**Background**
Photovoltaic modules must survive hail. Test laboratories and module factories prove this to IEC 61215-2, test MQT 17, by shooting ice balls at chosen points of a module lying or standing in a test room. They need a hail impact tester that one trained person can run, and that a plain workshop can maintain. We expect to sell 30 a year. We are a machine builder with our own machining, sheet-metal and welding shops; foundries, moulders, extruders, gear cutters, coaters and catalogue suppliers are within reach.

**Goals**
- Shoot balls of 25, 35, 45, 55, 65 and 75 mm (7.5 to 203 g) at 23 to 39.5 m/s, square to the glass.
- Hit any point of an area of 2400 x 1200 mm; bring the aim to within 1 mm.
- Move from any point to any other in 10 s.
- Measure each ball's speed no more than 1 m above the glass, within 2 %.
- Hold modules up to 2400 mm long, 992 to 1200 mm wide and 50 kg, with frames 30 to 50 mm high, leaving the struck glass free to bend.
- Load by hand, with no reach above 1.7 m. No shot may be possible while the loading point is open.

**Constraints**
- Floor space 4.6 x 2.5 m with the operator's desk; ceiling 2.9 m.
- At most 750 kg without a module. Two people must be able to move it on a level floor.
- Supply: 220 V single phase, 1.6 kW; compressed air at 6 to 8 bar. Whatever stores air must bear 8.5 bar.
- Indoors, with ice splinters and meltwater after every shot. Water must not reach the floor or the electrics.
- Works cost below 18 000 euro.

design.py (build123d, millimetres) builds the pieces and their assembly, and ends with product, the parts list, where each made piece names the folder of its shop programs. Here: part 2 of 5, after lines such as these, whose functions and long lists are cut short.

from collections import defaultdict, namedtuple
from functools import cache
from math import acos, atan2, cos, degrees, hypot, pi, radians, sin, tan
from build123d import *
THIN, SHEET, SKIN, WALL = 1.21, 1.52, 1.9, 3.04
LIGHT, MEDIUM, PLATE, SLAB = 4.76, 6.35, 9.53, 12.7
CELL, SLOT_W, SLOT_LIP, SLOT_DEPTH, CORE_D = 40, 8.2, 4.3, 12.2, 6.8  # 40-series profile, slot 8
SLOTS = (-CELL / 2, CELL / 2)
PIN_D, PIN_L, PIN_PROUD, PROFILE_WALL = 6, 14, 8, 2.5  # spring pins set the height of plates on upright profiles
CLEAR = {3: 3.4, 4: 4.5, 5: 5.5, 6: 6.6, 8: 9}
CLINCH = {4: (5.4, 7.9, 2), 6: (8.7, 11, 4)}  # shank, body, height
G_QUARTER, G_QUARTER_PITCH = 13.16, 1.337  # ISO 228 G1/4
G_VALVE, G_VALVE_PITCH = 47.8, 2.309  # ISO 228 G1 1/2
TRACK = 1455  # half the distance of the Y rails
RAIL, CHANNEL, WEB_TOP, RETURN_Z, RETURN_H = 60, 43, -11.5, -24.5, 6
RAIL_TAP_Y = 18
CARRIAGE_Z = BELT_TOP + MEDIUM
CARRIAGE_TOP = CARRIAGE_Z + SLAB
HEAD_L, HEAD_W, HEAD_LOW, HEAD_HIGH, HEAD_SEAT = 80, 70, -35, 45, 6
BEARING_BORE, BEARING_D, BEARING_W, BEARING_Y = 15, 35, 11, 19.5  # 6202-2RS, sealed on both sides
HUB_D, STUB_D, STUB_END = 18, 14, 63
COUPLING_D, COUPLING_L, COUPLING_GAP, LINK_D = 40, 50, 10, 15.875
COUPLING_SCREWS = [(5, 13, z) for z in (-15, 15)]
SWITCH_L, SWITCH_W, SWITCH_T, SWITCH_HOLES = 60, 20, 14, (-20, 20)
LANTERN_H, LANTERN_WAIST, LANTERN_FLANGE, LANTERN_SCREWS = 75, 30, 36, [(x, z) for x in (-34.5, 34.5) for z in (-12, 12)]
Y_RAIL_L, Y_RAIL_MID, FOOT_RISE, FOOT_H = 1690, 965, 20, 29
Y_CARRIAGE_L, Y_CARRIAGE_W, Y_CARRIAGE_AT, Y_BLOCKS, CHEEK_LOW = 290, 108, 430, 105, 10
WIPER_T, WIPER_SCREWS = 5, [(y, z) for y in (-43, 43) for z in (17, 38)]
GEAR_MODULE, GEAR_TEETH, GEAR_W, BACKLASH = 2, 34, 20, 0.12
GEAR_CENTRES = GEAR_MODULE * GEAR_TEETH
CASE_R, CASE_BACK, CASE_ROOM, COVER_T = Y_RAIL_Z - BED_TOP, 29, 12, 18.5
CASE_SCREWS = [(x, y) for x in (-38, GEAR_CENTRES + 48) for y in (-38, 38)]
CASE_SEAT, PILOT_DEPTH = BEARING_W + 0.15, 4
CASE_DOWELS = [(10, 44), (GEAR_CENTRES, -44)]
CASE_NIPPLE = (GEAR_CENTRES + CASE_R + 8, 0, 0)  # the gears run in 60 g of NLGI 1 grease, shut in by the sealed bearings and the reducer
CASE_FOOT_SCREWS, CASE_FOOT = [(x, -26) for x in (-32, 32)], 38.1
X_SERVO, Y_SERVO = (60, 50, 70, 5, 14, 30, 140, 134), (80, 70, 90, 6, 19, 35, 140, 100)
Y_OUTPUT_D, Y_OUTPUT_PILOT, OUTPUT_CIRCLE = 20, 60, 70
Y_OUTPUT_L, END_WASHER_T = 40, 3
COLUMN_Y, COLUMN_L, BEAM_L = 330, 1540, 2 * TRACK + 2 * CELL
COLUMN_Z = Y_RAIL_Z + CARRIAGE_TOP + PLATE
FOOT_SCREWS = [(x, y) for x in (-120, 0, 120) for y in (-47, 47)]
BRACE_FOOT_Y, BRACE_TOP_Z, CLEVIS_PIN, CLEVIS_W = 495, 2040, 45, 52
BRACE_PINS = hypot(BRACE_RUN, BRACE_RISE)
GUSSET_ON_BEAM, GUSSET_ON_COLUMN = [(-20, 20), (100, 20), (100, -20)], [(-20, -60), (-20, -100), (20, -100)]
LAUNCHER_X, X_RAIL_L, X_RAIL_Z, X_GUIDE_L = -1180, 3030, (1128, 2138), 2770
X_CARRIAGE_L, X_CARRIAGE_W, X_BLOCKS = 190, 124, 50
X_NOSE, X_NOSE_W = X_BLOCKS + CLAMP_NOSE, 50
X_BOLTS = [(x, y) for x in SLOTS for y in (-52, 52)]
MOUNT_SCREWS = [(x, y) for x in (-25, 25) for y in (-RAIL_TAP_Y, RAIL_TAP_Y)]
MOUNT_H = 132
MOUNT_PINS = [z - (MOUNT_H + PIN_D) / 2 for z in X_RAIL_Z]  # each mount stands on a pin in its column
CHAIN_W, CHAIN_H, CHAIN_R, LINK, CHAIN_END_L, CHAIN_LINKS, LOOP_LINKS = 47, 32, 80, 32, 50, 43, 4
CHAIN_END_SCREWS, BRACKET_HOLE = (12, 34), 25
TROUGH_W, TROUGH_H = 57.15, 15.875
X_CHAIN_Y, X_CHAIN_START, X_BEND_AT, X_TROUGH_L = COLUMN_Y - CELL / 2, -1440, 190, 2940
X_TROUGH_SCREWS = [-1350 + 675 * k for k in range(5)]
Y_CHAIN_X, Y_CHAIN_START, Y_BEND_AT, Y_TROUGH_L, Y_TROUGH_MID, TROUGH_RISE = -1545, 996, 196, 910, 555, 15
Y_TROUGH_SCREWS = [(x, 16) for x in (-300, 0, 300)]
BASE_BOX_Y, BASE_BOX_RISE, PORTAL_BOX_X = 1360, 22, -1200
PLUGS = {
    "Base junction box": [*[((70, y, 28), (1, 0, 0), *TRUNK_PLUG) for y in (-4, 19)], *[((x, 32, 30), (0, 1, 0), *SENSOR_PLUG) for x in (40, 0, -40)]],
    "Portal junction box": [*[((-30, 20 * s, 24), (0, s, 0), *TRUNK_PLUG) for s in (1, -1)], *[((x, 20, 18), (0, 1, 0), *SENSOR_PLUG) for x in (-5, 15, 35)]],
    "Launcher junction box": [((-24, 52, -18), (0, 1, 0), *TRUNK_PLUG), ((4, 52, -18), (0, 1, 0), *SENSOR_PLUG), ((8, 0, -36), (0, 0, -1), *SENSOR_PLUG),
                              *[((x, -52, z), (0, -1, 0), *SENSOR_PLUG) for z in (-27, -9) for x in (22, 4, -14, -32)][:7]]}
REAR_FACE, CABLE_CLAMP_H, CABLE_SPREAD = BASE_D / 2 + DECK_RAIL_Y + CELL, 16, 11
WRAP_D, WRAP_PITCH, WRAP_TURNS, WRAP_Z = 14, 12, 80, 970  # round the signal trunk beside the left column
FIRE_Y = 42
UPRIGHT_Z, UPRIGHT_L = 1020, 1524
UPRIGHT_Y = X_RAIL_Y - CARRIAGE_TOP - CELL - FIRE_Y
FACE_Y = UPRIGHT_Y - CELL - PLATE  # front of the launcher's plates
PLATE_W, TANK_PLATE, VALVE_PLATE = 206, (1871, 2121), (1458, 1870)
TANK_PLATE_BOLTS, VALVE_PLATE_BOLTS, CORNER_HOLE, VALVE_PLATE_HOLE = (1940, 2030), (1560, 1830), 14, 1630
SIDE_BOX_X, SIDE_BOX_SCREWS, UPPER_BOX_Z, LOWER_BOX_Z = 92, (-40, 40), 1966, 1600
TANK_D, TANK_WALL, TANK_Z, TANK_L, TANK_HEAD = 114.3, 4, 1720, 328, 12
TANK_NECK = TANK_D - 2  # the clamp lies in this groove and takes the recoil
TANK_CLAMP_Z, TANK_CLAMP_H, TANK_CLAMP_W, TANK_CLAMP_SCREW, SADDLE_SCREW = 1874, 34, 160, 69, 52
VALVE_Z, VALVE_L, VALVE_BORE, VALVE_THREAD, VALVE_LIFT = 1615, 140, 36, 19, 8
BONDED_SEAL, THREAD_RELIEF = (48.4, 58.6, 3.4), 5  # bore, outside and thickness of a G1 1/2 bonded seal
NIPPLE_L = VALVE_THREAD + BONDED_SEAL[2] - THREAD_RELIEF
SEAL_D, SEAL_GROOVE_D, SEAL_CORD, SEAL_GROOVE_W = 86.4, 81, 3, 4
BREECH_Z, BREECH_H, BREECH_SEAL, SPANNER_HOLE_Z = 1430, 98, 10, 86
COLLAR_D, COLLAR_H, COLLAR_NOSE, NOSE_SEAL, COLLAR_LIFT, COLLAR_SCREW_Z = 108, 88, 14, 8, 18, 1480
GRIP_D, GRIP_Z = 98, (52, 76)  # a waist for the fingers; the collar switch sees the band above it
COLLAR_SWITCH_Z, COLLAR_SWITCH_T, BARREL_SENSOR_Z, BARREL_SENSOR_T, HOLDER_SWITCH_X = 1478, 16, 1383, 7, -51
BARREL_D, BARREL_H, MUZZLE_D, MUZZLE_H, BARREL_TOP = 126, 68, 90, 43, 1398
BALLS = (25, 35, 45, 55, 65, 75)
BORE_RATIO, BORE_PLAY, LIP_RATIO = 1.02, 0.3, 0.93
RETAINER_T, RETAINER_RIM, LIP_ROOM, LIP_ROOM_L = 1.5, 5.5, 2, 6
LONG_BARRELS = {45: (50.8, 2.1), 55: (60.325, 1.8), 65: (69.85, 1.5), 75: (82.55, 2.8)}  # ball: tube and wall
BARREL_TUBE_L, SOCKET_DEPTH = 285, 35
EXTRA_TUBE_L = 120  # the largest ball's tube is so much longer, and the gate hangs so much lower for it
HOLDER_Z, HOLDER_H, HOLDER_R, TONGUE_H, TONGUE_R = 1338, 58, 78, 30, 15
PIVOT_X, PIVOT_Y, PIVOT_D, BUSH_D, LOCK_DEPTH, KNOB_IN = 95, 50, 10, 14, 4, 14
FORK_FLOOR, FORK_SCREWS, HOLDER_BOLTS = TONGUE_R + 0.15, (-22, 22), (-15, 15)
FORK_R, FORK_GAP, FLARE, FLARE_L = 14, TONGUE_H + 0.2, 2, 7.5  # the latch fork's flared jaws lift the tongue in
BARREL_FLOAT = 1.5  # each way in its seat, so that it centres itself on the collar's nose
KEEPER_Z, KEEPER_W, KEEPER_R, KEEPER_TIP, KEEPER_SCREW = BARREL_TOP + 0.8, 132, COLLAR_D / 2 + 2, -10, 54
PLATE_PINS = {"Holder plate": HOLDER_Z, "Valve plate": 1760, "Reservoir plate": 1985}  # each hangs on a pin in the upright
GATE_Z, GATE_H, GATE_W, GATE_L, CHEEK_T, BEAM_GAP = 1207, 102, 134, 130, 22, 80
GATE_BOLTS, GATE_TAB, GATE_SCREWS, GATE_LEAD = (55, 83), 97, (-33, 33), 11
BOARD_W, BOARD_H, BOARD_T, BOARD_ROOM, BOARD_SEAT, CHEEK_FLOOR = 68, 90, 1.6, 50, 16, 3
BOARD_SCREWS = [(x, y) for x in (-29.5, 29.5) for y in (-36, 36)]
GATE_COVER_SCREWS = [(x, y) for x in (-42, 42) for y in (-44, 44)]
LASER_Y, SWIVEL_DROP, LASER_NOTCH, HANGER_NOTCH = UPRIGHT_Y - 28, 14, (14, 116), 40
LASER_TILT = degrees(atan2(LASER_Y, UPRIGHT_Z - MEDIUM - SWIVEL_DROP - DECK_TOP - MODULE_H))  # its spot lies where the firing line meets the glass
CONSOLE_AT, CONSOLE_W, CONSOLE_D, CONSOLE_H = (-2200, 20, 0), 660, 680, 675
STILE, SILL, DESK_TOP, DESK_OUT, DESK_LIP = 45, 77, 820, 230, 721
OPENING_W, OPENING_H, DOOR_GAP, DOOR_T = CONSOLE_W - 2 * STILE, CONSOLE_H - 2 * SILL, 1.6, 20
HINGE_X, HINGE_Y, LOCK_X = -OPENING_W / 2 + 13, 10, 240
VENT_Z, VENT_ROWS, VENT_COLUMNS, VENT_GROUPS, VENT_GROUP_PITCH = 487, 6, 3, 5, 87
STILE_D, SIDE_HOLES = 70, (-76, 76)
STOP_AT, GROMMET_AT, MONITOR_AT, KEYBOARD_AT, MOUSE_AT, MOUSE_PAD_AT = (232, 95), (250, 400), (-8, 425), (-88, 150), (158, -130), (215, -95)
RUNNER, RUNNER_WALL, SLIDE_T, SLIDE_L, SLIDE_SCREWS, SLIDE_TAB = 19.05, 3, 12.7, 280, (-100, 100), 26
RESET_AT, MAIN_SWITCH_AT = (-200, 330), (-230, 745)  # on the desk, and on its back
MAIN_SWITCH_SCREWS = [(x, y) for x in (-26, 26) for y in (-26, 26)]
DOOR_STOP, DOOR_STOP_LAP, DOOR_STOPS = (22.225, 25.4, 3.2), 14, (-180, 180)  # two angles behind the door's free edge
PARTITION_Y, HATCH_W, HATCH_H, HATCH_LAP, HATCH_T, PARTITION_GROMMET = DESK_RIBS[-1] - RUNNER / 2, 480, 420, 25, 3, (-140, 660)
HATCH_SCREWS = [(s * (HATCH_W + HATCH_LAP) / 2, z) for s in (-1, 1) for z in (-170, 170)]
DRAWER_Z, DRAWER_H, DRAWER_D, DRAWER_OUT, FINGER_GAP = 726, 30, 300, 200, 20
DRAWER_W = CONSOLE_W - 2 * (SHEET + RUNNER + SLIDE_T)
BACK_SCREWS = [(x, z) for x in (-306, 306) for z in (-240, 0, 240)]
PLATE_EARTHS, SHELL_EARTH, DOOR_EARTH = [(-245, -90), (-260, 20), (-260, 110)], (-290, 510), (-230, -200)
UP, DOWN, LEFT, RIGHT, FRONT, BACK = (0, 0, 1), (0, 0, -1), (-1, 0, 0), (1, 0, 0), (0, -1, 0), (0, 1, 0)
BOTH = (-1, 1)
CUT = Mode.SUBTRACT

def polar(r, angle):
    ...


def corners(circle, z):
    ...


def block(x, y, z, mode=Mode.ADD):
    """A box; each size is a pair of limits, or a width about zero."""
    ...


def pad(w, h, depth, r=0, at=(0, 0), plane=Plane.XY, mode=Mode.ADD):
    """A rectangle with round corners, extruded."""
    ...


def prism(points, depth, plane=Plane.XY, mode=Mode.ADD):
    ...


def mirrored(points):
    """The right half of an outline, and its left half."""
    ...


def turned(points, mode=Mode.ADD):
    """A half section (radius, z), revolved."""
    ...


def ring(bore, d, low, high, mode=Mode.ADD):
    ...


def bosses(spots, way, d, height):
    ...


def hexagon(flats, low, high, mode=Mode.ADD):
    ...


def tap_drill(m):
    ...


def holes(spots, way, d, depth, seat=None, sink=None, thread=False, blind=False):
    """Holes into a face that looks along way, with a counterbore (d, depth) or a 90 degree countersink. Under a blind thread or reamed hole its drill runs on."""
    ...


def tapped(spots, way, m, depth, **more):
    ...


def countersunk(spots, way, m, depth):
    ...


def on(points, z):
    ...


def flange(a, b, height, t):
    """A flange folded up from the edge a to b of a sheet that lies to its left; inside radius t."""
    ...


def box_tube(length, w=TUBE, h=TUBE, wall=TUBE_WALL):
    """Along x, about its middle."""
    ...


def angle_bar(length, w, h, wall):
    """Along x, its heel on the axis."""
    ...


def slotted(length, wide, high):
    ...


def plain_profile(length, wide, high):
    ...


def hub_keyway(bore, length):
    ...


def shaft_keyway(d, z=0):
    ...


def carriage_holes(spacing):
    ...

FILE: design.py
def make_y_carriage():
    with BuildPart() as p:
        prism(mirrored([(RAIL / 2 + 2, CARRIAGE_Z), (RAIL / 2 + 2, CHEEK_LOW), (Y_CARRIAGE_W / 2, CHEEK_LOW), (Y_CARRIAGE_W / 2, CARRIAGE_TOP)]),
              Y_CARRIAGE_L, Plane.YZ.offset(-Y_CARRIAGE_L / 2))
        carriage_holes(Y_BLOCKS)
        tapped(on(FOOT_SCREWS, CARRIAGE_TOP), UP, 6, 13, blind=True)
        tapped([(BRACE_FOOT_Y - Y_CARRIAGE_AT, y, CARRIAGE_TOP) for y in SLOTS], UP, 8, SLAB)
        for s in BOTH:
            tapped([(s * Y_CARRIAGE_L / 2, y, z) for y, z in WIPER_SCREWS], (s, 0, 0), 4, 9, blind=True)
    return p.part


def make_wiper():  # pushes ice off the profile's rim
    with BuildPart() as p:
        prism(mirrored([(RAIL / 2 + 0.5, RAIL / 2 + 0.5, 1), (RAIL / 2 + 0.5, CHEEK_LOW), (Y_CARRIAGE_W / 2, CHEEK_LOW, 3), (Y_CARRIAGE_W / 2, CARRIAGE_TOP, 3)]), WIPER_T)
        holes(on(WIPER_SCREWS, WIPER_T), UP, CLEAR[4], WIPER_T)
    return p.part


def make_x_carriage():
    """Its nose meets the bumpers of the drive end."""
    x, y = X_CARRIAGE_L / 2, X_CARRIAGE_W / 2
    half = [(X_NOSE, X_NOSE_W / 2, 2), (x, X_NOSE_W / 2, 12), (x, y, 4), (-x, y, 4)]
    with BuildPart() as p:
        prism([*half, *[(u, -v, r) for u, v, r in reversed(half)]], SLAB, Plane.XY.offset(CARRIAGE_Z))
        carriage_holes(X_BLOCKS)
        holes(on(X_BOLTS, CARRIAGE_TOP), UP, CLEAR[8], SLAB)
    return p.part


def make_rail_foot():
    with BuildPart() as p:
        pad(56, 110, FOOT_H, 6)
        block(56, RAIL + 0.3, (FOOT_RISE, FOOT_H), CUT)
        holes([(0, s * CELL, FOOT_H) for s in BOTH], UP, CLEAR[8], FOOT_H)
        holes([(0, s * RAIL_TAP_Y, 0) for s in BOTH], DOWN, CLEAR[5], FOOT_RISE, seat=(10, 10))
    return p.part


def make_rail_mount():
    with BuildPart() as p:
        pad(2 * CELL, MOUNT_H, PLATE, 3)
        holes(on(X_BOLTS, PLATE), UP, CLEAR[8], PLATE)
        countersunk(on(MOUNT_SCREWS, 0), DOWN, 5, PLATE)
    return p.part


def make_proximity_switch(thickness=SWITCH_T):
    with BuildPart() as p:
        pad(SWITCH_L, SWITCH_W, thickness, 2)
        holes([(x, 0, thickness) for x in SWITCH_HOLES], UP, CLEAR[4], thickness, seat=(8, thickness - switch_grip(thickness)))
    return p.part


def switch_grip(thickness):
    return min(thickness, SWITCH_T) - 4.5


# ---------------------------------------------------------------- drives

def coupling(upper_bore):
    """A jaw coupling with two slit clamp hubs."""
    r, end, gap = COUPLING_D / 2, COUPLING_L / 2, COUPLING_GAP / 2
    with BuildPart() as p:
        turned([(STUB_D / 2, -end), (r - 2, -end), (r, 2 - end), (r, -gap), (r - 3, -gap), (r - 3, gap), (r, gap), (r, end - 2), (r - 2, end),
                (upper_bore / 2, end), (upper_bore / 2, 0), (STUB_D / 2, 0)])
        for s in BOTH:
            block(1.5, (0, r), (s * gap, s * end), CUT)
        holes([(r, y, z) for x, y, z in COUPLING_SCREWS], RIGHT, CLEAR[5], r, seat=(9, r - COUPLING_SCREWS[0][0]))
        tapped([(0, y, z) for x, y, z in COUPLING_SCREWS], RIGHT, 5, r)
    return p.part


def make_link_coupling():
    return coupling(LINK_D)


def make_reducer_coupling():
    return coupling(STUB_D)


def link_shaft(span):
    with BuildPart() as p:
        Cylinder(LINK_D / 2, span - 2 * (STUB_END + COUPLING_GAP))
    return p.part


def make_y_link_shaft():
    return link_shaft(TRACK)


def make_x_link_shaft():
    return link_shaft(X_RAIL_Z[1] - X_RAIL_Z[0])


def servo_case(frame, pilot, circle, screw, shaft, shaft_l, length, reducer_l):
    """Flange at z = 0, shaft up; power and encoder sockets on +x."""
    with BuildPart() as p:
        pad(frame, frame, -length, 3)
        for x, y, z in corners(circle, 0):
            block((x * (1 - 1.9 * screw / circle * 1.5), 2 * x), (y * (1 - 1.9 * screw / circle * 1.5), 2 * y), (-length, -8), CUT)
        ring(frame - 2, 2 * frame, 30 - length, 31.5 - length, CUT)  # seam of the encoder cap
        ring(0, pilot - 0.04, 0, 3)
        holes(corners(circle, 0), UP, CLEAR[screw], 8)
        for z in (15, 48):
            block((frame / 2 - 1, frame / 2 + 12), 20, (z - length - 9, z - length + 9))
        turned([(0, 3), (shaft / 2 + 0.03, 3), (shaft / 2 + 0.03, -19.9), (0.3 * frame + 0.5, -19.9), (0.3 * frame + 0.5, 44.9 - length),
                (shaft / 2 + 0.03, 44.9 - length), (shaft / 2 + 0.03, 19 - length), (0, 19 - length)], CUT)
    return p.part


def servo_rotor(frame, pilot, circle, screw, shaft, shaft_l, length, reducer_l):
    with BuildPart() as p:
        turned([(0, shaft_l), (shaft / 2 - 0.5, shaft_l), (shaft / 2, shaft_l - 0.5), (shaft / 2, -20), (0.3 * frame, -20), (0.3 * frame, 45 - length),
                (shaft / 2, 45 - length), (shaft / 2, 20 - length), (0, 20 - length)])
    return p.part


def reducer_body(output, frame, pilot, circle, screw, shaft, shaft_l, motor_l, length):
    """Output face at z = 0, motor flange below."""
    r = frame / 2
    turned([(0, 0), (r, 0), (r, -0.45 * length), (r - 2, -0.45 * length), (r - 2, -0.47 * length), (r, -0.47 * length), (r, 34 - length), (r - 4, 30 - length), (r - 4, -length), (0, -length)])
    pad(frame + 2, frame + 2, 24, 4, plane=Plane.XY.offset(-length))
    tapped(corners(circle, -length), DOWN, screw, 14)
    turned([(0, 3), (output / 2 + 0.03, 3), (output / 2 + 0.03, -24.9), (r - 7, -24.9), (r - 7, -45.1), (6.03, -45.1), (6.03, 44.1 - length),
            (shaft / 2 + 11.03, 44.1 - length), (shaft / 2 + 11.03, 7.9 - length), (shaft / 2 + 2, 7.9 - length), (shaft / 2 + 2, 4 - length),
            (pilot / 2, 4 - length), (pilot / 2, -length), (0, -length)], CUT)
    holes([(r + 1, shaft / 2 + 4.5, 16 - length)], RIGHT, 8, r)  # for the collet's screw


def reducer_output(d, length, frame):
    turned([(0, length), (d / 2 - 0.5, length), (d / 2, length - 0.5), (d / 2, -25), (frame / 2 - 8, -25), (frame / 2 - 8, -45), (0, -45)])


def reducer_input(frame, pilot, circle, screw, shaft, shaft_l, motor_l, length):
    """The sun shaft, with a slit collet for the motor's shaft."""
    with BuildPart() as p:
        turned([(0, -45.5), (6, -45.5), (6, 44 - length), (shaft / 2 + 11, 44 - length), (shaft / 2 + 11, 8 - length), (shaft / 2, 8 - length),
                (shaft / 2, shaft_l + 2 - length), (0, shaft_l + 2 - length)])
        block(1.5, (0, frame), (8 - length, shaft_l - length), CUT)
        holes([(24, shaft / 2 + 4.5, 16 - length)], RIGHT, CLEAR[4], 24, seat=(7.4, 20))
        tapped([(0, shaft / 2 + 4.5, 16 - length)], RIGHT, 4, 24)
    return p.part


def make_x_motor():
    return servo_case(*X_SERVO)


def make_x_motor_rotor():
    return servo_rotor(*X_SERVO)


def make_y_motor():
    return servo_case(*Y_SERVO)


def make_y_motor_rotor():
    return servo_rotor(*Y_SERVO)


def make_x_reducer():
    with BuildPart() as p:
        pad(62, 62, -8, 4)
        ring(0, X_SERVO[1] - 0.04, 0, 3)
        reducer_body(STUB_D, *X_SERVO)
        holes(corners(OUTPUT_CIRCLE, 0), UP, CLEAR[5], 8)
    return p.part


def make_x_reducer_output():
    with BuildPart() as p:
        reducer_output(STUB_D, HEAD_W / 2 + LANTERN_H - STUB_END - COUPLING_GAP, X_SERVO[0])
    return p.part


def make_x_reducer_input():
    return reducer_input(*X_SERVO)


def make_y_reducer():
    with BuildPart() as p:
        ring(0, Y_OUTPUT_PILOT - 0.04, 0, 3)
        reducer_body(Y_OUTPUT_D, *Y_SERVO)
        tapped(corners(OUTPUT_CIRCLE, 0), UP, 6, 14)
    return p.part


def make_y_reducer_output():
    with BuildPart() as p:
        reducer_output(Y_OUTPUT_D, Y_OUTPUT_L, Y_SERVO[0])
        ring(0, 25, 3.1, PILOT_DEPTH)  # shaft collar
        shaft_keyway(Y_OUTPUT_D, CASE_ROOM + COVER_T)
        tapped([(0, 0, Y_OUTPUT_L)], UP, 6, 16)
    return p.part


def make_y_reducer_input():
    return reducer_input(*Y_SERVO)


def make_lantern():
    with BuildPart() as p:
        prism(mirrored([(39, 0), (39, 8), (LANTERN_WAIST, 8), (LANTERN_WAIST, LANTERN_H - 10), (LANTERN_FLANGE, LANTERN_H - 10), (LANTERN_FLANGE, LANTERN_H)]), 62, Plane.XZ.offset(-31))
        pad(42, LANTERN_H - 17, 62, 10, (0, LANTERN_H / 2 - 1.5), Plane.XZ.offset(-31), CUT)
        holes([(0, 0, LANTERN_H)], UP, X_SERVO[1], PILOT_DEPTH, sink=X_SERVO[1] + 1)
        holes([(0, 0, LANTERN_H)], UP, 41, LANTERN_H)
        tapped(corners(OUTPUT_CIRCLE, LANTERN_H), UP, 5, 10, blind=True)
        holes(on(LANTERN_SCREWS, 0), DOWN, CLEAR[4], 8)
        for x, y in LANTERN_SCREWS:  # a way for the driver
            pad(16, 9, 10, 4.2, (x * 1.11, y), Plane.XY.offset(LANTERN_H - 10), CUT)
    return p.part


def spur_gear(bore):
    pitch_r, pressure = GEAR_CENTRES / 2, radians(20)
    base_r, tip_r, root_r = pitch_r * cos(pressure), pitch_r + GEAR_MODULE, pitch_r - 1.25 * GEAR_MODULE
    step = 360 / GEAR_TEETH

    def half_angle(r):
        roll = acos(min(base_r / r, 1))
        return degrees((pi * GEAR_MODULE / 2 - BACKLASH) / GEAR_CENTRES + tan(pressure) - pressure - tan(roll) + roll)

    with BuildPart() as p:
        with BuildSketch():
            with BuildLine():
                for k in range(GEAR_TEETH):
                    a, b = ([polar(r, k * step + s * half_angle(r)) for r in (root_r, base_r, pitch_r, tip_r)] for s in BOTH)
                    for side in (a, b):
                        Line(side[0], side[1])
                        ThreePointArc(*side[1:])
                    ThreePointArc(a[3], polar(tip_r, k * step), b[3])
                    ThreePointArc(b[0], polar(root_r, (k + 0.5) * step), polar(root_r, (k + 1) * step - half_angle(root_r)))
            make_face()
        extrude(amount=GEAR_W / 2, both=True)
        for s in BOTH:
            holes([(0, 0, s * GEAR_W / 2)], (0, 0, s), bore, GEAR_W / 2, sink=bore + 1)
        hub_keyway(bore, GEAR_W)
    return p.part


def make_gear_spacer():
    with BuildPart() as p:
        ring(Y_OUTPUT_D + 0.2, 25, 0, CASE_ROOM + COVER_T - GEAR_W / 2 - PILOT_DEPTH)
    return p.part


def make_motor_gear():
    return spur_gear(Y_OUTPUT_D)


def make_shaft_gear():
    return spur_gear(HUB_D)


def case_outline(low, depth):
    pad(GEAR_CENTRES + 2 * CASE_R + 8, 2 * CASE_R, depth, 8, (GEAR_CENTRES / 2 + 4, 0), Plane.XY.offset(low))


def make_gear_case():
    with BuildPart() as p:
        case_outline(-CASE_BACK, CASE_BACK + CASE_ROOM)
        with BuildSketch():
            with Locations((GEAR_CENTRES / 2, 0)):
                SlotCenterToCenter(GEAR_CENTRES, GEAR_CENTRES + 8)
        extrude(amount=CASE_ROOM, both=True, mode=CUT)
        holes([(0, 0, -CASE_ROOM)], UP, BEARING_D, CASE_SEAT, sink=BEARING_D + 1)
        holes([(0, 0, -CASE_ROOM)], UP, 28, CASE_BACK)
        holes([(GEAR_CENTRES, 0, -CASE_ROOM)], UP, 30, CASE_SEAT)  # room for the shaft's end screw
        tapped(on(CASE_SCREWS, CASE_ROOM), UP, 5, 12, blind=True)
        holes(on(CASE_DOWELS, CASE_ROOM), UP, 4.97, 10, sink=5.6, blind=True)
        tapped(on(CASE_FOOT_SCREWS, -CASE_BACK), DOWN, 6, 11.5, blind=True)
        holes([CASE_NIPPLE], RIGHT, tap_drill(6), 21)
        tapped([CASE_NIPPLE], RIGHT, 6, 6)
    return p.part


def make_gear_cover():
    with BuildPart() as p:
        case_outline(0, COVER_T)
        holes([(0, 0, 0)], DOWN, BEARING_D, CASE_SEAT, sink=BEARING_D + 1)
        holes([(0, 0, 0), (GEAR_CENTRES, 0, 0)], DOWN, 28, COVER_T)
        holes([(GEAR_CENTRES, 0, COVER_T)], UP, Y_OUTPUT_PILOT, PILOT_DEPTH, sink=Y_OUTPUT_PILOT + 1)
        holes([(GEAR_CENTRES + x, y, 0) for x, y, z in corners(OUTPUT_CIRCLE, 0)], DOWN, CLEAR[6], COVER_T, seat=(11, 6.5))
        holes(on(CASE_SCREWS, COVER_T), UP, CLEAR[5], COVER_T, seat=(10, HEAD_SEAT))
        holes(on(CASE_DOWELS, 0), DOWN, 5.03, COVER_T, sink=5.6)
    return p.part


def make_grease_nipple():
    with BuildPart() as p:
        turned([(0, -5.5), (3, -5.5), (3, 3), (2.2, 5), (3.25, 7.5), (2, 10), (0, 10)])
        hexagon(7, 0, 3)
    return p.part


def make_gear_case_foot():
    with BuildPart() as p:
        angle_bar(84, CASE_FOOT, CASE_FOOT, MEDIUM)
        holes([(x, 24, 0) for x in SLOTS], DOWN, CLEAR[8], MEDIUM)
        holes([(x, 0, CASE_R + y) for x, y in CASE_FOOT_SCREWS], FRONT, 7, MEDIUM)
    return p.part


# ---------------------------------------------------------------- portal

def tapped_cores(length, ends):
    for s in ends:
        tapped([(s * length / 2, y, z) for y in SLOTS for z in SLOTS], (s, 0, 0), 8, 24)


def pin_holes(spots):
    holes([(x, -CELL, 0) for x in spots], FRONT, PIN_D, PROFILE_WALL)


def make_column():
    with BuildPart() as p:
        slotted(COLUMN_L, 2, 2)
        tapped_cores(COLUMN_L, [-1])
        pin_holes([z - COLUMN_Z - COLUMN_L / 2 for z in MOUNT_PINS])
    return p.part


def make_top_beam():
    return plain_profile(BEAM_L, 2, 2)


def make_brace():
    with BuildPart() as p:
        slotted(BRACE_PINS + CELL, 1, 1)
        holes([(s * BRACE_PINS / 2, 0, CELL / 2) for s in BOTH], UP, 8.1, CELL)
    return p.part


def make_clevis():
    with BuildPart() as p:
        prism([(-18, 0), (18, 0), (18, CLEVIS_PIN + 15, 14), (-18, CLEVIS_PIN + 15, 14)], CLEVIS_W, Plane.YZ.offset(-CLEVIS_W / 2))
        block(CELL + 0.3, 40, (PLATE, 2 * CLEVIS_PIN), CUT)
        holes([(CLEVIS_W / 2, 0, CLEVIS_PIN)], RIGHT, CLEAR[8], CLEVIS_W)
        holes([(0, 0, 0)], DOWN, CLEAR[8], PLATE)
    return p.part


def make_portal_foot():
    with BuildPart() as p:
        pad(Y_CARRIAGE_L, Y_CARRIAGE_W, PLATE, 4)
        holes(on(FOOT_SCREWS, PLATE), UP, CLEAR[6], PLATE)
        holes([(BRACE_FOOT_Y - Y_CARRIAGE_AT, y, PLATE) for y in SLOTS], UP, CLEAR[8], PLATE)
        countersunk([(COLUMN_Y - Y_CARRIAGE_AT + x, y, 0) for x in SLOTS for y in SLOTS], DOWN, 8, PLATE)
    return p.part


def make_corner_plate():
    with BuildPart() as p:
        prism([(-CELL, CELL, 4), (-CELL, -3 * CELL, 4), (CELL, -3 * CELL, 4), (3 * CELL, -CELL, 4), (3 * CELL, CELL, 4)], MEDIUM, Plane.XY.offset(-MEDIUM / 2))
        holes(on(GUSSET_ON_BEAM + GUSSET_ON_COLUMN, MEDIUM / 2), UP, CLEAR[8], MEDIUM)
    return p.part


# ---------------------------------------------------------------- drag chains

def trough(length, screws, chain_start):
    with BuildPart() as p:
        prism(mirrored([(TROUGH_W / 2, 0), (TROUGH_W / 2, TROUGH_H), (TROUGH_W / 2 - LIGHT, TROUGH_H), (TROUGH_W / 2 - LIGHT, LIGHT)]), length, Plane.YZ.offset(-length / 2))
        countersunk(on(screws, LIGHT), UP, 5, LIGHT)
        tapped([(chain_start + x, 0, LIGHT) for x in CHAIN_END_SCREWS], UP, 4, LIGHT)
    return p.part


def make_x_trough():
    return trough(X_TROUGH_L, [(x, 0) for x in X_TROUGH_SCREWS], X_CHAIN_START)


def make_y_trough():
    return trough(Y_TROUGH_L, Y_TROUGH_SCREWS, Y_TROUGH_MID - Y_CHAIN_START)


def make_x_chain_bracket():
    reach = X_CHAIN_Y - FIRE_Y - UPRIGHT_Y
    with BuildPart() as p:
        angle_bar(reach + 70, 50.8, 63.5, LIGHT)
        holes([(reach / 2 + x, 0, 40) for x in SLOTS], FRONT, CLEAR[8], LIGHT)
        holes([(-reach / 2, 0, LIGHT + CHAIN_H / 2)], FRONT, BRACKET_HOLE, LIGHT)
        tapped([(-reach / 2, LIGHT + 1 + y, 0) for y in CHAIN_END_SCREWS], DOWN, 4, LIGHT)
    return p.part


def make_y_chain_bracket():
    with BuildPart() as p:
        angle_bar(70, 76.2, 38.1, LIGHT)
        holes([(x, 0, 24) for x in SLOTS], FRONT, CLEAR[8], LIGHT)
        tapped([(CHAIN_END_L / 2 - x, -Y_CHAIN_X - TRACK - CELL, 0) for x in CHAIN_END_SCREWS], DOWN, 4, LIGHT)
    return p.part


def chain_links(links):
    """Links with two side plates and two cross bars each, at places in the XZ plane."""
    with BuildPart() as link:
        for s in BOTH:
            side = Plane.XZ.offset(s * (CHAIN_W / 2 - 2) - 2)
            prism(mirrored([(LINK / 2 - 1, -CHAIN_H / 2), (LINK / 2 + 2, -6), (LINK / 2 + 2, 6), (LINK / 2 - 2, CHAIN_H / 2)]), 4, side)
            block(14, CHAIN_W - 8, (s * CHAIN_H / 2, s * (CHAIN_H / 2 - 3)))
    with Locations(*links):
        add(link.part)


def make_chain_run():
    with BuildPart() as p:
        chain_links([Pos(2 + LINK * (k + 0.5), 0, CHAIN_H / 2) for k in range(CHAIN_LINKS)])
    return p.part


def make_chain_bend():
    """The loop, which rolls along its trough at half the speed of its axis."""
    centre = Pos(0, 0, CHAIN_R + CHAIN_H / 2)
    with BuildPart() as p:
        chain_links([centre * Rot(0, -22.5 * (k + 0.5), 0) * Pos(0, 0, -CHAIN_R) for k in range(8)] + [centre * Pos(-LINK / 2, 0, CHAIN_R)]
                    + [centre * Pos(-LINK * (k + 0.5), 0, -CHAIN_R) for k in range(LOOP_LINKS)])
        block(400, CHAIN_W, (0, 2 * CHAIN_R + CHAIN_H), Mode.INTERSECT)
    return p.part


def make_chain_end():
    with BuildPart() as p:
        prism([(0, 0), (CHAIN_END_L, 0), (CHAIN_END_L, CHAIN_H), (24, CHAIN_H), (0, 12)], CHAIN_W, Plane.XZ.offset(-CHAIN_W / 2))
        block((0, CHAIN_END_L), CHAIN_W - 8, (3, CHAIN_H), CUT)
        holes([(x, 0, 3) for x in CHAIN_END_SCREWS], UP, CLEAR[4], 3)
    return p.part


def make_cable_clamp():
    with BuildPart() as p:
        pad(CELL - 2, 16, CABLE_CLAMP_H, 2)
        holes([(s * CABLE_SPREAD, 8, CABLE_CLAMP_H / 2) for s in BOTH], BACK, 8.2, 16)
        holes([(0, 0, CABLE_CLAMP_H)], UP, CLEAR[5], CABLE_CLAMP_H)
    return p.part


def make_spiral_wrap():  # its turns are drawn as rings
    with BuildPart() as p:
        skin = [(WRAP_D / 2 - inward, WRAP_PITCH * k + z) for k in range(WRAP_TURNS) for inward, z in ((2, 0), (0, 2), (0, WRAP_PITCH - 2))]
        turned([(4.1, 0), *skin, (4.1, skin[-1][1])])
    return p.part


def make_wrap_clamp():
    with BuildPart() as p:
        pad(CELL, 16, CABLE_CLAMP_H, 2)
        for x, d in ((-CABLE_SPREAD, 8.2), (CABLE_SPREAD, WRAP_D)):
            holes([(x, 8, CABLE_CLAMP_H / 2)], BACK, d, 16)
        block((CABLE_SPREAD - WRAP_D / 2, CABLE_SPREAD + WRAP_D / 2), 16, (0, CABLE_CLAMP_H / 2), CUT)
        holes([(0, 0, CABLE_CLAMP_H)], UP, CLEAR[5], CABLE_CLAMP_H)
    return p.part


def plugs(box):
    for spot, way, d, length in PLUGS[box]:
        bosses([spot], way, d, length)


def junction_box(name, length, width, height, ear_z=0):
    """A potted distributor with plug sockets and two ears."""
    with BuildPart() as p:
        pad(length, width, height, 4)
        pad(length + 36, 20, 5, 4, (0, ear_z))
        plugs(name)
        holes([(s * (length / 2 + 10), ear_z, 5) for s in BOTH], UP, CLEAR[5], 5)
    return p.part


def make_base_junction_box():
    return junction_box("Base junction box", 140, 64, 52, -BASE_BOX_RISE)


def make_portal_junction_box():
    return junction_box("Portal junction box", 90, 40, 36)


# ---------------------------------------------------------------- launcher

def make_upright():
    with BuildPart() as p:
        slotted(UPRIGHT_L, 2, 2)
        tapped_cores(UPRIGHT_L, BOTH)
        pin_holes([z - UPRIGHT_Z - UPRIGHT_L / 2 for z in PLATE_PINS.values()])
    return p.part


def make_upright_cap():
    with BuildPart() as p:
        pad(2 * CELL, 2 * CELL, MEDIUM, 3)
        holes([(x, y, MEDIUM) for x in SLOTS for y in SLOTS], UP, CLEAR[8], MEDIUM)
        tapped([(0, -28, MEDIUM), (-28, 0, MEDIUM)], UP, 6, MEDIUM)
    return p.part


def launcher_plate(span, bolts, box_z, pin_z):
    """From its lower edge up; its front is z = PLATE."""
    pad(PLATE_W, span[1] - span[0], PLATE, 3, (0, (span[1] - span[0]) / 2))
    holes([(x, z - span[0], PLATE) for x in SLOTS for z in bolts], UP, CLEAR[8], PLATE)
    holes([(s * SIDE_BOX_X, box_z + z - span[0], PLATE) for s in BOTH for z in SIDE_BOX_SCREWS], UP, CLEAR[4], PLATE)
    holes([(0, pin_z - span[0], PLATE)], UP, PIN_D + 0.4, PLATE)


def make_reservoir_plate():
    with BuildPart() as p:
        launcher_plate(TANK_PLATE, TANK_PLATE_BOLTS, UPPER_BOX_Z, PLATE_PINS["Reservoir plate"])
        holes([(s * (PLATE_W / 2 - CORNER_HOLE), y, PLATE) for s in BOTH for y in (CORNER_HOLE, TANK_PLATE[1] - TANK_PLATE[0] - CORNER_HOLE)], UP, CLEAR[6], PLATE)
        holes([(s * SADDLE_SCREW, TANK_CLAMP_Z + TANK_CLAMP_H / 2 - TANK_PLATE[0], PLATE) for s in BOTH], UP, CLEAR[8], PLATE)
    return p.part


def make_valve_plate():
    with BuildPart() as p:
        launcher_plate(VALVE_PLATE, VALVE_PLATE_BOLTS, LOWER_BOX_Z, PLATE_PINS["Valve plate"])
        holes([(s * SADDLE_SCREW, VALVE_PLATE_HOLE - VALVE_PLATE[0], PLATE) for s in BOTH], UP, 11, PLATE)
        tapped([(x, COLLAR_SWITCH_Z - VALVE_PLATE[0], PLATE) for x in SWITCH_HOLES], UP, 4, PLATE)
    return p.part


def make_reservoir_saddle():
    with BuildPart() as p:
        pad(TANK_CLAMP_W, FACE_Y - 1, TANK_CLAMP_H, 2, (0, (FACE_Y + 1) / 2))
        ring(0, TANK_NECK, 0, TANK_CLAMP_H, CUT)
        tapped([(s * TANK_CLAMP_SCREW, 1, TANK_CLAMP_H / 2) for s in BOTH], FRONT, 8, 19, blind=True)
        tapped([(s * SADDLE_SCREW, FACE_Y, TANK_CLAMP_H / 2) for s in BOTH], BACK, 8, 19, blind=True)
    return p.part


def make_reservoir_clamp():
    with BuildPart() as p:
        with BuildSketch() as plan:
            Circle(TANK_D / 2 + 8)
            Rectangle(TANK_CLAMP_W, 68)
            fillet([v for v in plan.vertices() if abs(v.X) < TANK_D / 2], 6)
            Circle(TANK_NECK / 2, mode=CUT)
            with Locations((0, -1)):
                Rectangle(200, 100, align=(Align.CENTER, Align.MIN), mode=CUT)
        extrude(amount=TANK_CLAMP_H)
        holes([(s * TANK_CLAMP_SCREW, -1, TANK_CLAMP_H / 2) for s in BOTH], BACK, CLEAR[8], 33)
    return p.part


def make_reservoir_tube():
    with BuildPart() as p:
        ring(TANK_D - 2 * TANK_WALL, TANK_D, 0, TANK_L)
        ring(TANK_NECK, TANK_D + 2, TANK_CLAMP_Z - TANK_Z, TANK_CLAMP_Z - TANK_Z + TANK_CLAMP_H + 0.2, CUT)
    return p.part


def head_rim():
    """The edge of a reservoir head, with the spigot that centres it in the tube."""
    r, spigot = TANK_D / 2, TANK_D / 2 - TANK_WALL - 0.25
    return [(spigot - 1, -4), (spigot, -3), (spigot, 0), (r, 0), (r, TANK_HEAD - 2), (r - 2, TANK_HEAD)]


def valve_nipple(face, end):
    """A neck and a G1 1/2 thread with its relief; the shoulder is tightened on a bonded seal against the valve's face (ISO 1179)."""
    r, relief = G_VALVE / 2, end - NIPPLE_L
    shoulder = relief - THREAD_RELIEF
    return [(30, face), (30, shoulder), (r - 2, shoulder), (r - 2, relief), (r, relief), (r, end - 2), (r - 2, end), (VALVE_BORE / 2, end)]


def make_reservoir_top():
    with BuildPart() as p:
        turned([(G_QUARTER / 2, -4), *head_rim(), (G_QUARTER / 2, TANK_HEAD)])
    return p.part


def make_reservoir_bottom():
    with BuildPart() as p:
        turned([(VALVE_BORE / 2, -4), *head_rim(), *valve_nipple(TANK_HEAD, TANK_Z - VALVE_Z - VALVE_L / 2 + VALVE_THREAD)])
    return p.part


def make_valve_body():
    end = VALVE_L / 2
    with BuildPart() as p:
        ring(0, 54, -end, end)
        hexagon(58, -end, 22 - end)
        hexagon(58, end - 22, end)
        bosses([(0, 28, 0)], FRONT, 84, 66)
        bosses([(0, -30, 0)], FRONT, 98, 8)
        holes([(0, -38, 0)], FRONT, 74, 60)
        bosses([(0, 23, 0)], FRONT, VALVE_BORE + 8, 48)  # seat
        bosses([(0, 0, 0)], DOWN, VALVE_BORE + 6, 45)
        holes([(0, -25, 0)], FRONT, VALVE_BORE + 1, 44)
        holes([(0, 0, end)], UP, VALVE_BORE, end - 28, seat=(G_VALVE, VALVE_THREAD + 4))
        holes([(0, 0, -end)], DOWN, VALVE_BORE - 1, end, seat=(G_VALVE, VALVE_THREAD + 4))
    return p.part


def make_valve_bonnet():
    with BuildPart() as p:
        turned([(6.05, 0), (49, 0), (49, 7), (35, 8), (28, 18), (16, 22), (10, 22), (10, 74), (12, 74), (12, 81), (0, 81), (0, 60), (6.05, 60)])
        bosses(corners(84, 7), UP, 10, 6)  # bonnet screws
    return p.part


def make_valve_coil():
    with BuildPart() as p:
        turned([(10, 22), (36, 22, 3), (36, 74, 6), (10, 74)])
        bosses([(0, 34, 45)], BACK, 14, 16)  # lead grommet
    return p.part


def make_valve_poppet():
    with BuildPart() as p:
        turned([(0, -13), (24, -13), (24, -VALVE_LIFT), (6, -VALVE_LIFT), (6, 36), (0, 36)])
    return p.part


def make_valve_spring():
    with BuildPart() as p:
        ring(8, 10, 0, 24)
    return p.part


def seal_groove(r, z, width=SEAL_GROOVE_W):
    half = width / 2
    return [(r, z - half), (SEAL_GROOVE_D / 2, z - half), (SEAL_GROOVE_D / 2, z + half), (r, z + half)]


def make_breech():
    # The collar's screw runs in the wide groove, so that the collar turns freely and can't undo the breech
    r = SEAL_D / 2 - 0.06
    with BuildPart() as p:
        turned([(36, 0), (r - 1, 0), (r, 1), *seal_groove(r, BREECH_SEAL), *seal_groove(r, COLLAR_SCREW_Z - BREECH_Z + COLLAR_LIFT / 2, COLLAR_LIFT + 9),
                (r, BREECH_H - 3), (r - 3, BREECH_H), *valve_nipple(BREECH_H, VALVE_Z - VALVE_L / 2 + VALVE_THREAD - BREECH_Z), (VALVE_BORE / 2, 50)])
        holes([(0, r, SPANNER_HOLE_Z)], BACK, 8.2, 8)  # for a pin spanner DIN 1810 B
    return p.part


def make_loading_collar():
    """Both its seals have one diameter, so the shot doesn't lift it."""
    r, nose, step, (low, high) = COLLAR_D / 2, SEAL_D / 2 - 0.1, BREECH_Z - BARREL_TOP - COLLAR_LIFT, GRIP_Z
    with BuildPart() as p:
        turned([(38, -COLLAR_NOSE), (nose - 1.5, -COLLAR_NOSE), (nose, 3 - COLLAR_NOSE), *seal_groove(nose, -NOSE_SEAL), (nose, 0), (r - 1, 0), (r, 1),
                (r, low), (GRIP_D / 2, low), (GRIP_D / 2, high), (r, high),
                (r, COLLAR_H - 1), (r - 1, COLLAR_H), (SEAL_D / 2 + 1, COLLAR_H), (SEAL_D / 2, COLLAR_H - 3), (SEAL_D / 2, step), (38, step)])
        tapped([(0, r, COLLAR_SCREW_Z - BARREL_TOP)], BACK, 5, 12)
    return p.part


def retainer_depth(ball):
    """Of its upper face: the largest ball stays below the barrel's top."""
    return 0.7 * ball + 5


def barrel_bore(ball):
    return BORE_RATIO * ball + BORE_PLAY

def make_barrel(ball):
    # From its top face down. A soft lip keeps the ball, and folds into the room below it at the shot
    bore, z, end = barrel_bore(ball) / 2, -retainer_depth(ball), -BARREL_H - MUZZLE_H
    groove, room, ledge = bore + RETAINER_RIM, bore + LIP_ROOM, z - RETAINER_T
    r, muzzle, floor = BARREL_D / 2, MUZZLE_D / 2, -COLLAR_NOSE - 0.5
    mouth = [(bore, end + 1), (bore + 1, end)]
    if ball in LONG_BARRELS:
        socket = round(LONG_BARRELS[ball][0] + 0.25, 1) / 2
        mouth = [(bore, end + SOCKET_DEPTH), (socket, end + SOCKET_DEPTH), (socket, end + 1), (socket + 1, end)]
    with BuildPart() as p:
        turned([(muzzle - 1, end), (muzzle, end + 1), (muzzle, -BARREL_H), (r - 1, -BARREL_H), (r, 1 - BARREL_H), (r, -1), (r - 1, 0),
                (SEAL_D / 2 + 2, 0), (SEAL_D / 2, -4.5), (SEAL_D / 2, floor), (bore + 1, floor), (bore, floor - 1),
                (bore, z), (groove, z), (groove, ledge), (room, ledge), (room, ledge - LIP_ROOM_L), (bore, ledge - LIP_ROOM_L), *mouth])
    return p.part


def make_barrel_tube(ball):
    d, wall = LONG_BARRELS[ball]
    with BuildPart() as p:
        ring(d - 2 * wall, d, -BARREL_TUBE_L - EXTRA_TUBE_L * (ball == BALLS[-1]), 0)
    return p.part


def make_ball_retainer(ball):
    with BuildPart() as p:
        ring(LIP_RATIO * ball, barrel_bore(ball) + 2 * RETAINER_RIM, 0, RETAINER_T)
    return p.part


def make_barrel_keeper():
    """The barrel's rim swings in under its two arms, which strip the barrel off the rising collar."""
    with BuildPart() as p:
        prism(mirrored([(KEEPER_R, 0), (KEEPER_R, KEEPER_TIP, 4), (KEEPER_W / 2, KEEPER_TIP, 4), (KEEPER_W / 2, FACE_Y, 2)]), PLATE)
        ring(0, 2 * KEEPER_R, 0, PLATE, CUT)
        tapped([(s * KEEPER_SCREW, FACE_Y, PLATE / 2) for s in BOTH], BACK, 5, 12, blind=True)
    return p.part


def make_ice_ball():
    with BuildPart() as p:
        Sphere(BALLS[0] / 2)
    return p.part


def make_barrel_holder():
    r, flat, back, notch, heel = HOLDER_R, 47, FACE_Y - 2.4, KNOB_IN + 24 - PIVOT_X, PIVOT_Y + TONGUE_R
    tongue = [(r, 0), (r, PIVOT_Y - TONGUE_R, 8), (PIVOT_X + TONGUE_R, PIVOT_Y - TONGUE_R), (PIVOT_X + TONGUE_R, heel, TONGUE_R)]
    seat = BARREL_D + 2 * BARREL_FLOAT
    with BuildPart() as p:
        prism([(flat, -r), (r, -flat), (r, heel), (r - 6, back), (notch, back), (notch - 8, back - 8), (notch - 8, 38, 10), (-r, 24), (-r, -flat), (-flat, -r)], HOLDER_H, Plane.XY.offset(-HOLDER_H / 2))
        # the square corner of the hinge tongue stops the swing
        prism([*tongue, (r, heel, 8), (r - 6, back), (notch, back), (notch - 6, heel, 8), *mirrored(tongue)[len(tongue):]], TONGUE_H, Plane.XY.offset(-TONGUE_H / 2))
        holes([(0, 0, HOLDER_H / 2)], UP, seat, HOLDER_Z + HOLDER_H / 2 - BARREL_TOP + BARREL_H, sink=seat + 2)
        holes([(0, 0, HOLDER_H / 2)], UP, MUZZLE_D + 2 * BARREL_FLOAT + 1, HOLDER_H)
        holes([(PIVOT_X, PIVOT_Y, TONGUE_H / 2)], UP, BUSH_D, TONGUE_H)
        holes([(KNOB_IN - PIVOT_X, PIVOT_Y, -TONGUE_H / 2)], DOWN, 7.2, LOCK_DEPTH)
    return p.part


def holder_fork(wider=0):
    """Its back lies on the holder plate."""
    back = FACE_Y - PIVOT_Y
    with BuildSketch(Plane.XY.offset(-HOLDER_H / 2)) as plan:
        with Locations((wider / 2, 0)):
            SlotCenterToCenter(wider, 2 * FORK_R) if wider else Circle(FORK_R)
            Rectangle(2 * FORK_R + wider, back, align=(Align.CENTER, Align.MIN))
    extrude(plan.sketch, HOLDER_H)
    block(30 + 2 * wider, (-FORK_R - 1, FORK_FLOOR), FORK_GAP, CUT)
    tapped([(0, back, z) for z in FORK_SCREWS], BACK, 6, 12, blind=True)


def make_hinge_fork():
    with BuildPart() as p:
        holder_fork()
        holes([(0, 0, HOLDER_H / 2)], UP, PIVOT_D - 0.03, HOLDER_H, sink=PIVOT_D + 1)
    return p.part


def make_latch_fork():
    with BuildPart() as p:
        holder_fork(KNOB_IN)
        mouth, throat = FORK_GAP / 2 + FLARE, FORK_GAP / 2
        prism([(-FORK_R, -mouth), (FLARE_L - FORK_R, -throat), (FLARE_L - FORK_R, throat), (-FORK_R, mouth)], 2 * FORK_R + KNOB_IN, Plane.YZ.offset(-FORK_R), CUT)
        tapped([(KNOB_IN, 0, -HOLDER_H / 2)], DOWN, 10, HOLDER_H / 2)
    return p.part


def make_pivot_bush():
    r, bore, end = BUSH_D / 2 + 0.02, PIVOT_D / 2 + 0.03, TONGUE_H / 2
    with BuildPart() as p:
        turned([(bore, -end), (r - 0.5, -end), (r, 1 - end), (r, end - 1), (r - 0.5, end), (bore, end)])
    return p.part


def make_lock_knob():
    """From the tip of its dog, which enters the holder's tongue and presses it against the fork."""
    with BuildPart() as p:
        turned([(0, 0), (3, 0), (3.5, -0.5), (3.5, -5), (4, -5), (5, -6), (5, -21), (3.8, -21), (3.8, -25), (9, -25), (9, -30), (24, -30), (25, -31), (25, -45), (24, -46), (0, -46)])
    return p.part


def make_holder_plate():
    x, y, keeper = PIVOT_X + 17, HOLDER_H / 2 + 2, KEEPER_Z + PLATE / 2 - HOLDER_Z
    with BuildPart() as p:
        prism(mirrored([(x, -y, 3), (x, y, 3), (KEEPER_W / 2, y, 3), (KEEPER_W / 2, keeper + 10, 3)]), PLATE)
        countersunk([(u, v, PLATE) for u in SLOTS for v in HOLDER_BOLTS], UP, 8, PLATE)
        holes([(s * PIVOT_X, v, PLATE) for s in BOTH for v in FORK_SCREWS], UP, CLEAR[6], PLATE)
        holes([(s * KEEPER_SCREW, keeper, PLATE) for s in BOTH], UP, CLEAR[5], PLATE)
        holes([(0, 0, PLATE)], UP, PIN_D + 0.4, PLATE)
        tapped([(u, BARREL_SENSOR_Z - HOLDER_Z, PLATE) for u in SWITCH_HOLES], UP, 4, PLATE)
        tapped([(HOLDER_SWITCH_X, 0, PLATE)], UP, 12, PLATE)
    return p.part


def make_holder_switch():  # from its sensing face
    with BuildPart() as p:
        turned([(0, 0), (5.5, 0), (6, 0.5), (6, 40), (5, 40), (5, 55), (0, 55)])
    return p.part


def make_gate_plate():
    """For a long barrel the gate is slid down the upright, until its slot nuts stand on the cap; the laser then shines through the notch."""
    x, notch, low = (GATE_W - CHEEK_T) / 2, LASER_NOTCH[0] / 2, -GATE_H / 2
    with BuildPart() as p:
        prism(mirrored([(notch, low + LASER_NOTCH[1], 5), (notch, low, 3), (87, low, 3), (87, GATE_H / 2, 3), (CELL, GATE_H / 2, 3), (CELL, GATE_TAB, 3)]), PLATE)
        countersunk([(v, y, PLATE) for v in SLOTS for y in GATE_BOLTS], UP, 8, PLATE)
        holes([(s * x, y, PLATE) for s in BOTH for y in GATE_SCREWS], UP, CLEAR[5], PLATE)
        holes([(s * x, 0, PLATE) for s in BOTH], UP, 8, PLATE)
    return p.part


def make_gate_hanger():
    """It goes with the longest barrel: two of the gate's screws fix it to the lowest slot nuts, and the other two fix the gate's upper holes to it."""
    edge, notch = GATE_TAB - GATE_BOLTS[1], LASER_NOTCH[0] / 2
    drop = EXTRA_TUBE_L - (GATE_BOLTS[1] - GATE_BOLTS[0])
    low = -drop - edge
    with BuildPart() as p:
        prism(mirrored([(notch, low + HANGER_NOTCH, 5), (notch, low, 3), (CELL, low, 3), (CELL, edge, 3)]), PLATE)
        countersunk([(x, 0, PLATE) for x in SLOTS], UP, 8, PLATE)
        tapped([(x, -drop, PLATE) for x in SLOTS], UP, 8, PLATE)
    return p.part


def make_gate_cheek():
    # z = 0 faces the ball, x points to the back
    front = FACE_Y - GATE_L
    with BuildPart() as p:
        block((front, FACE_Y), GATE_H, (0, CHEEK_T))
        pad(BOARD_W + 2, BOARD_H + 2, CHEEK_T, 5, plane=Plane.XY.offset(BOARD_SEAT), mode=CUT)
        pad(BOARD_ROOM, BOARD_H + 2, CHEEK_T, 5, plane=Plane.XY.offset(CHEEK_FLOOR), mode=CUT)
        holes([(0, s * BEAM_GAP / 2, 0) for s in BOTH], DOWN, 3, CHEEK_FLOOR)
        tapped(on(BOARD_SCREWS, BOARD_SEAT), UP, 3, 8, blind=True)
        tapped(on(GATE_COVER_SCREWS, CHEEK_T), UP, 3, 8, blind=True)
        tapped([(FACE_Y, y, CHEEK_T / 2) for y in GATE_SCREWS], RIGHT, 5, 12, blind=True)
        tapped([(front, y, CHEEK_T / 2) for y in GATE_SCREWS], LEFT, 5, 11, blind=True)
        holes([(FACE_Y, 0, GATE_LEAD)], RIGHT, 7, FACE_Y - BOARD_ROOM / 2)
    return p.part


def make_gate_cover():
    with BuildPart() as p:
        pad(96, GATE_H - 2, SHEET, 3)
        holes(on(GATE_COVER_SCREWS, SHEET), UP, CLEAR[3], SHEET)
    return p.part


def make_gate_front():
    with BuildPart() as p:
        pad(GATE_W, GATE_H, WALL, 2)
        holes([(s * (GATE_W - CHEEK_T) / 2, y, WALL) for s in BOTH for y in GATE_SCREWS], UP, CLEAR[5], WALL)
    return p.part


def gate_board():
    with BuildPart() as p:
        pad(BOARD_W, BOARD_H, BOARD_T, 5)
        holes(on(BOARD_SCREWS, BOARD_T), UP, 3.2, BOARD_T)
    return p.part


def make_emitter_board():
    return gate_board()


def make_receiver_board():
    return gate_board()


def side_box(x, depth):
    """Screwed to the back of a launcher plate, about its two screws."""
    pad(x[1] - x[0], 104, -depth, 4, (sum(x) / 2, 0))
    tapped([(0, y, 0) for y in SIDE_BOX_SCREWS], UP, 4, 9)


def make_pressure_transducer():
    with BuildPart() as p:
        side_box((-14, 34), 32)
    return p.part


def make_launcher_junction_box():
    with BuildPart() as p:
        side_box((-40, 34), 36)
        plugs("Launcher junction box")
    return p.part


def make_relief_valve():  # with the tapping for the transducer
    with BuildPart() as p:
        side_box((-9, 36), 30)
        bosses([(14, 25, -30)], DOWN, 22, 28)
    return p.part


def make_dump_valve():
    with BuildPart() as p:
        side_box((-9, 36), 28)
        pad(30, 36, -34, 4, (14, 0), Plane.XY.offset(-28))
    return p.part


def make_reservoir_fitting():
    with BuildPart() as p:
        hexagon(17, 0, 7)
        ring(0, G_QUARTER, -10, 0)
        ring(0, 14, 7, 24)
        ring(0, 5.5, -10, 24, CUT)
    return p.part


def make_air_tee():
    with BuildPart() as p:
        turned([(0, -6), (3, -6), (3, 0), (8, 0), (8, 26), (0, 26)])
        bosses([(0, -22, 16)], BACK, 15, 44)
        bosses([(0, 0, 16)], LEFT, 14, 22)
    return p.part


def make_silencer():
    with BuildPart() as p:
        turned([(0, -6), (3, -6), (3, 0), (9, 0), (9, 22), (6, 22), (5, 36), (0, 36)])
        block((-30, 0), 24, (5, 19))
    return p.part


def make_aiming_laser():
    """It leans toward +y on its swivel."""
    way = (0, *polar(1, 90 - LASER_TILT))
    with BuildPart() as p:
        turned([(0, -6), (3, -6), (3, 0), (9, 0), (9, SWIVEL_DROP + 3), (0, SWIVEL_DROP + 3)])
        bosses([(0, 0, SWIVEL_DROP)], way, 14, 16)
        bosses([(0, 0, SWIVEL_DROP)], way, 8, 27)
    return p.part


# ---------------------------------------------------------------- console

def stile():
    """A corner of the console: its side is z = 0, from the seam at x = 0."""
    x, y = STILE_D - 2 * SHEET, CONSOLE_H / 2
    block((0, x), CONSOLE_H, (0, SHEET))
    flange((x, -y), (x, y), STILE, SHEET)
    holes([(x - 35, s * (y - 40), SHEET) for s in BOTH], UP, 8, SHEET)  # fixing holes


def make_front_stile():
    with BuildPart() as p:
        stile()
    return p.part


def make_rear_stile():
    with BuildPart() as p:
        stile()
        holes([(STILE_D, z, CONSOLE_W / 2 - v) for v, z in BACK_SCREWS if v > 0], RIGHT, CLINCH[4][0], SHEET)
    return p.part


def make_console_side():
    """It lies flush between two stiles."""
    with BuildPart() as p:
        pad(CONSOLE_D - 2 * STILE_D, CONSOLE_H, SHEET)
        holes([(CONSOLE_D / 2 - STILE_D - 45, y, SHEET) for y in SIDE_HOLES], UP, 8, SHEET)
    return p.part


def make_console_floor():
    """Upside down; its flanges are the sills."""
    x, y = OPENING_W / 2, CONSOLE_D / 2 - 2 * SHEET
    with BuildPart() as p:
        pad(CONSOLE_W - 2 * SHEET, 2 * y, SHEET)
        for s in BOTH:
            flange((s * x, s * y), (-s * x, s * y), SILL, SHEET)
        holes([(HINGE_X, CONSOLE_D / 2 - HINGE_Y, SHEET)], UP, CLINCH[4][0], SHEET)
        holes([(SHELL_EARTH[0], CONSOLE_D / 2 - SHELL_EARTH[1], SHEET)], UP, 5, SHEET)
    return p.part


def make_lintel():
    x = OPENING_W / 2
    with BuildPart() as p:
        block(OPENING_W, (2 * SHEET, SILL), (0, SHEET))
        flange((-x, 2 * SHEET), (x, 2 * SHEET), 25, SHEET)
        holes([(-HINGE_X, 0, HINGE_Y)], FRONT, CLINCH[4][0], SHEET)
    return p.part


def make_desk_top():
    """Upside down: y runs to the front."""
    x, front, back = CONSOLE_W / 2, DESK_OUT - 2 * SHEET, 2 * SHEET - CONSOLE_D
    with BuildPart() as p:
        block(CONSOLE_W, (back, front), (0, SHEET))
        flange((x, front), (-x, front), DESK_TOP - DESK_LIP, SHEET)
        flange((-x, back), (x, back), DESK_TOP - CONSOLE_H, SHEET)
        block(DRAWER_W + 2 * SLIDE_T, (front, DESK_OUT), (DESK_TOP - DRAWER_Z - DRAWER_H - FINGER_GAP, DESK_TOP), CUT)
        holes([(u, -v, SHEET) for u, v in (STOP_AT, RESET_AT)], UP, 22.5, SHEET)  # IEC 60947-5-1 mounting holes
        switch = Vector(MAIN_SWITCH_AT[0], -CONSOLE_D, DESK_TOP - MAIN_SWITCH_AT[1])
        holes([switch], FRONT, 50, SHEET)
        holes([switch + Vector(u, 0, v) for u, v in MAIN_SWITCH_SCREWS], FRONT, CLINCH[4][0], SHEET)
        holes([(GROMMET_AT[0], -GROMMET_AT[1], SHEET)], UP, 40, SHEET)
    return p.part


def make_desk_side():
    top, front, back = DESK_TOP - SHEET, SHEET - DESK_OUT, CONSOLE_D - SHEET
    with BuildPart() as p:
        prism([(front, DESK_LIP - CONSOLE_H), (0, 0), (back, 0), (back, top - CONSOLE_H, 2), (front, top - CONSOLE_H, 2)], SHEET)
    return p.part


def make_desk_soffit():
    with BuildPart() as p:
        block(CONSOLE_W - 2 * SHEET, (-1, 1 - hypot(DESK_OUT - SHEET, DESK_LIP - CONSOLE_H)), (0, SHEET))
    return p.part


def make_slide_runner():
    with BuildPart() as p:
        box_tube(SLIDE_L, RUNNER, RUNNER, RUNNER_WALL)
        tapped([(x, 0, RUNNER / 2) for x in SLIDE_SCREWS], UP, 3, RUNNER_WALL)
    return p.part


def make_desk_rib():
    with BuildPart() as p:
        box_tube(CONSOLE_W - 2 * SHEET, RUNNER, RUNNER, RUNNER_WALL)
    return p.part


def make_lock_keeper():
    with BuildPart() as p:
        box_tube(60, RUNNER, RUNNER, RUNNER_WALL)
    return p.part


def make_door_stop():
    with BuildPart() as p:
        angle_bar(60, *DOOR_STOP)
    return p.part


def make_partition():  # y is the height above the floor
    top = DESK_TOP - 5
    with BuildPart() as p:
        pad(CONSOLE_W - 2 * SHEET, top - SILL, SHEET, 3, (0, (top + SILL) / 2))
        pad(HATCH_W, HATCH_H, SHEET, 10, (0, CONSOLE_H / 2), mode=CUT)
        holes([(x, CONSOLE_H / 2 + z, SHEET) for x, z in HATCH_SCREWS], UP, CLINCH[4][0], SHEET)
        holes([(*PARTITION_GROMMET, SHEET)], UP, 40, SHEET)
    return p.part


def make_hatch():  # its finger-proof slots pass the air from the door's vents to the fan
    with BuildPart() as p:
        with BuildSketch():
            RectangleRounded(HATCH_W + 2 * HATCH_LAP, HATCH_H + 2 * HATCH_LAP, 10)
            with Locations((0, VENT_Z - CONSOLE_H / 2)), GridLocations(80, 18, 5, 4):
                SlotOverall(64, 5, mode=CUT)
        extrude(amount=HATCH_T)
        holes(on(HATCH_SCREWS, HATCH_T), UP, 5, HATCH_T)
    return p.part


def make_slide_outer():
    """x points to the back, z away from the runner; two tabs on one edge."""
    with BuildPart() as p:
        pad(SLIDE_L, 27, SLIDE_T - 2)
        for x in SLIDE_SCREWS:
            pad(20, SLIDE_TAB + 8, 2, 3, (x, SLIDE_TAB / 2 + 4))
        block(SLIDE_L - 10, 22.2, (1.9, 8.1), CUT)
        block(SLIDE_L, 14.2, (1.9, SLIDE_T), CUT)
        holes([(x, SLIDE_TAB, 2) for x in SLIDE_SCREWS], UP, CLEAR[3], 2)
    return p.part
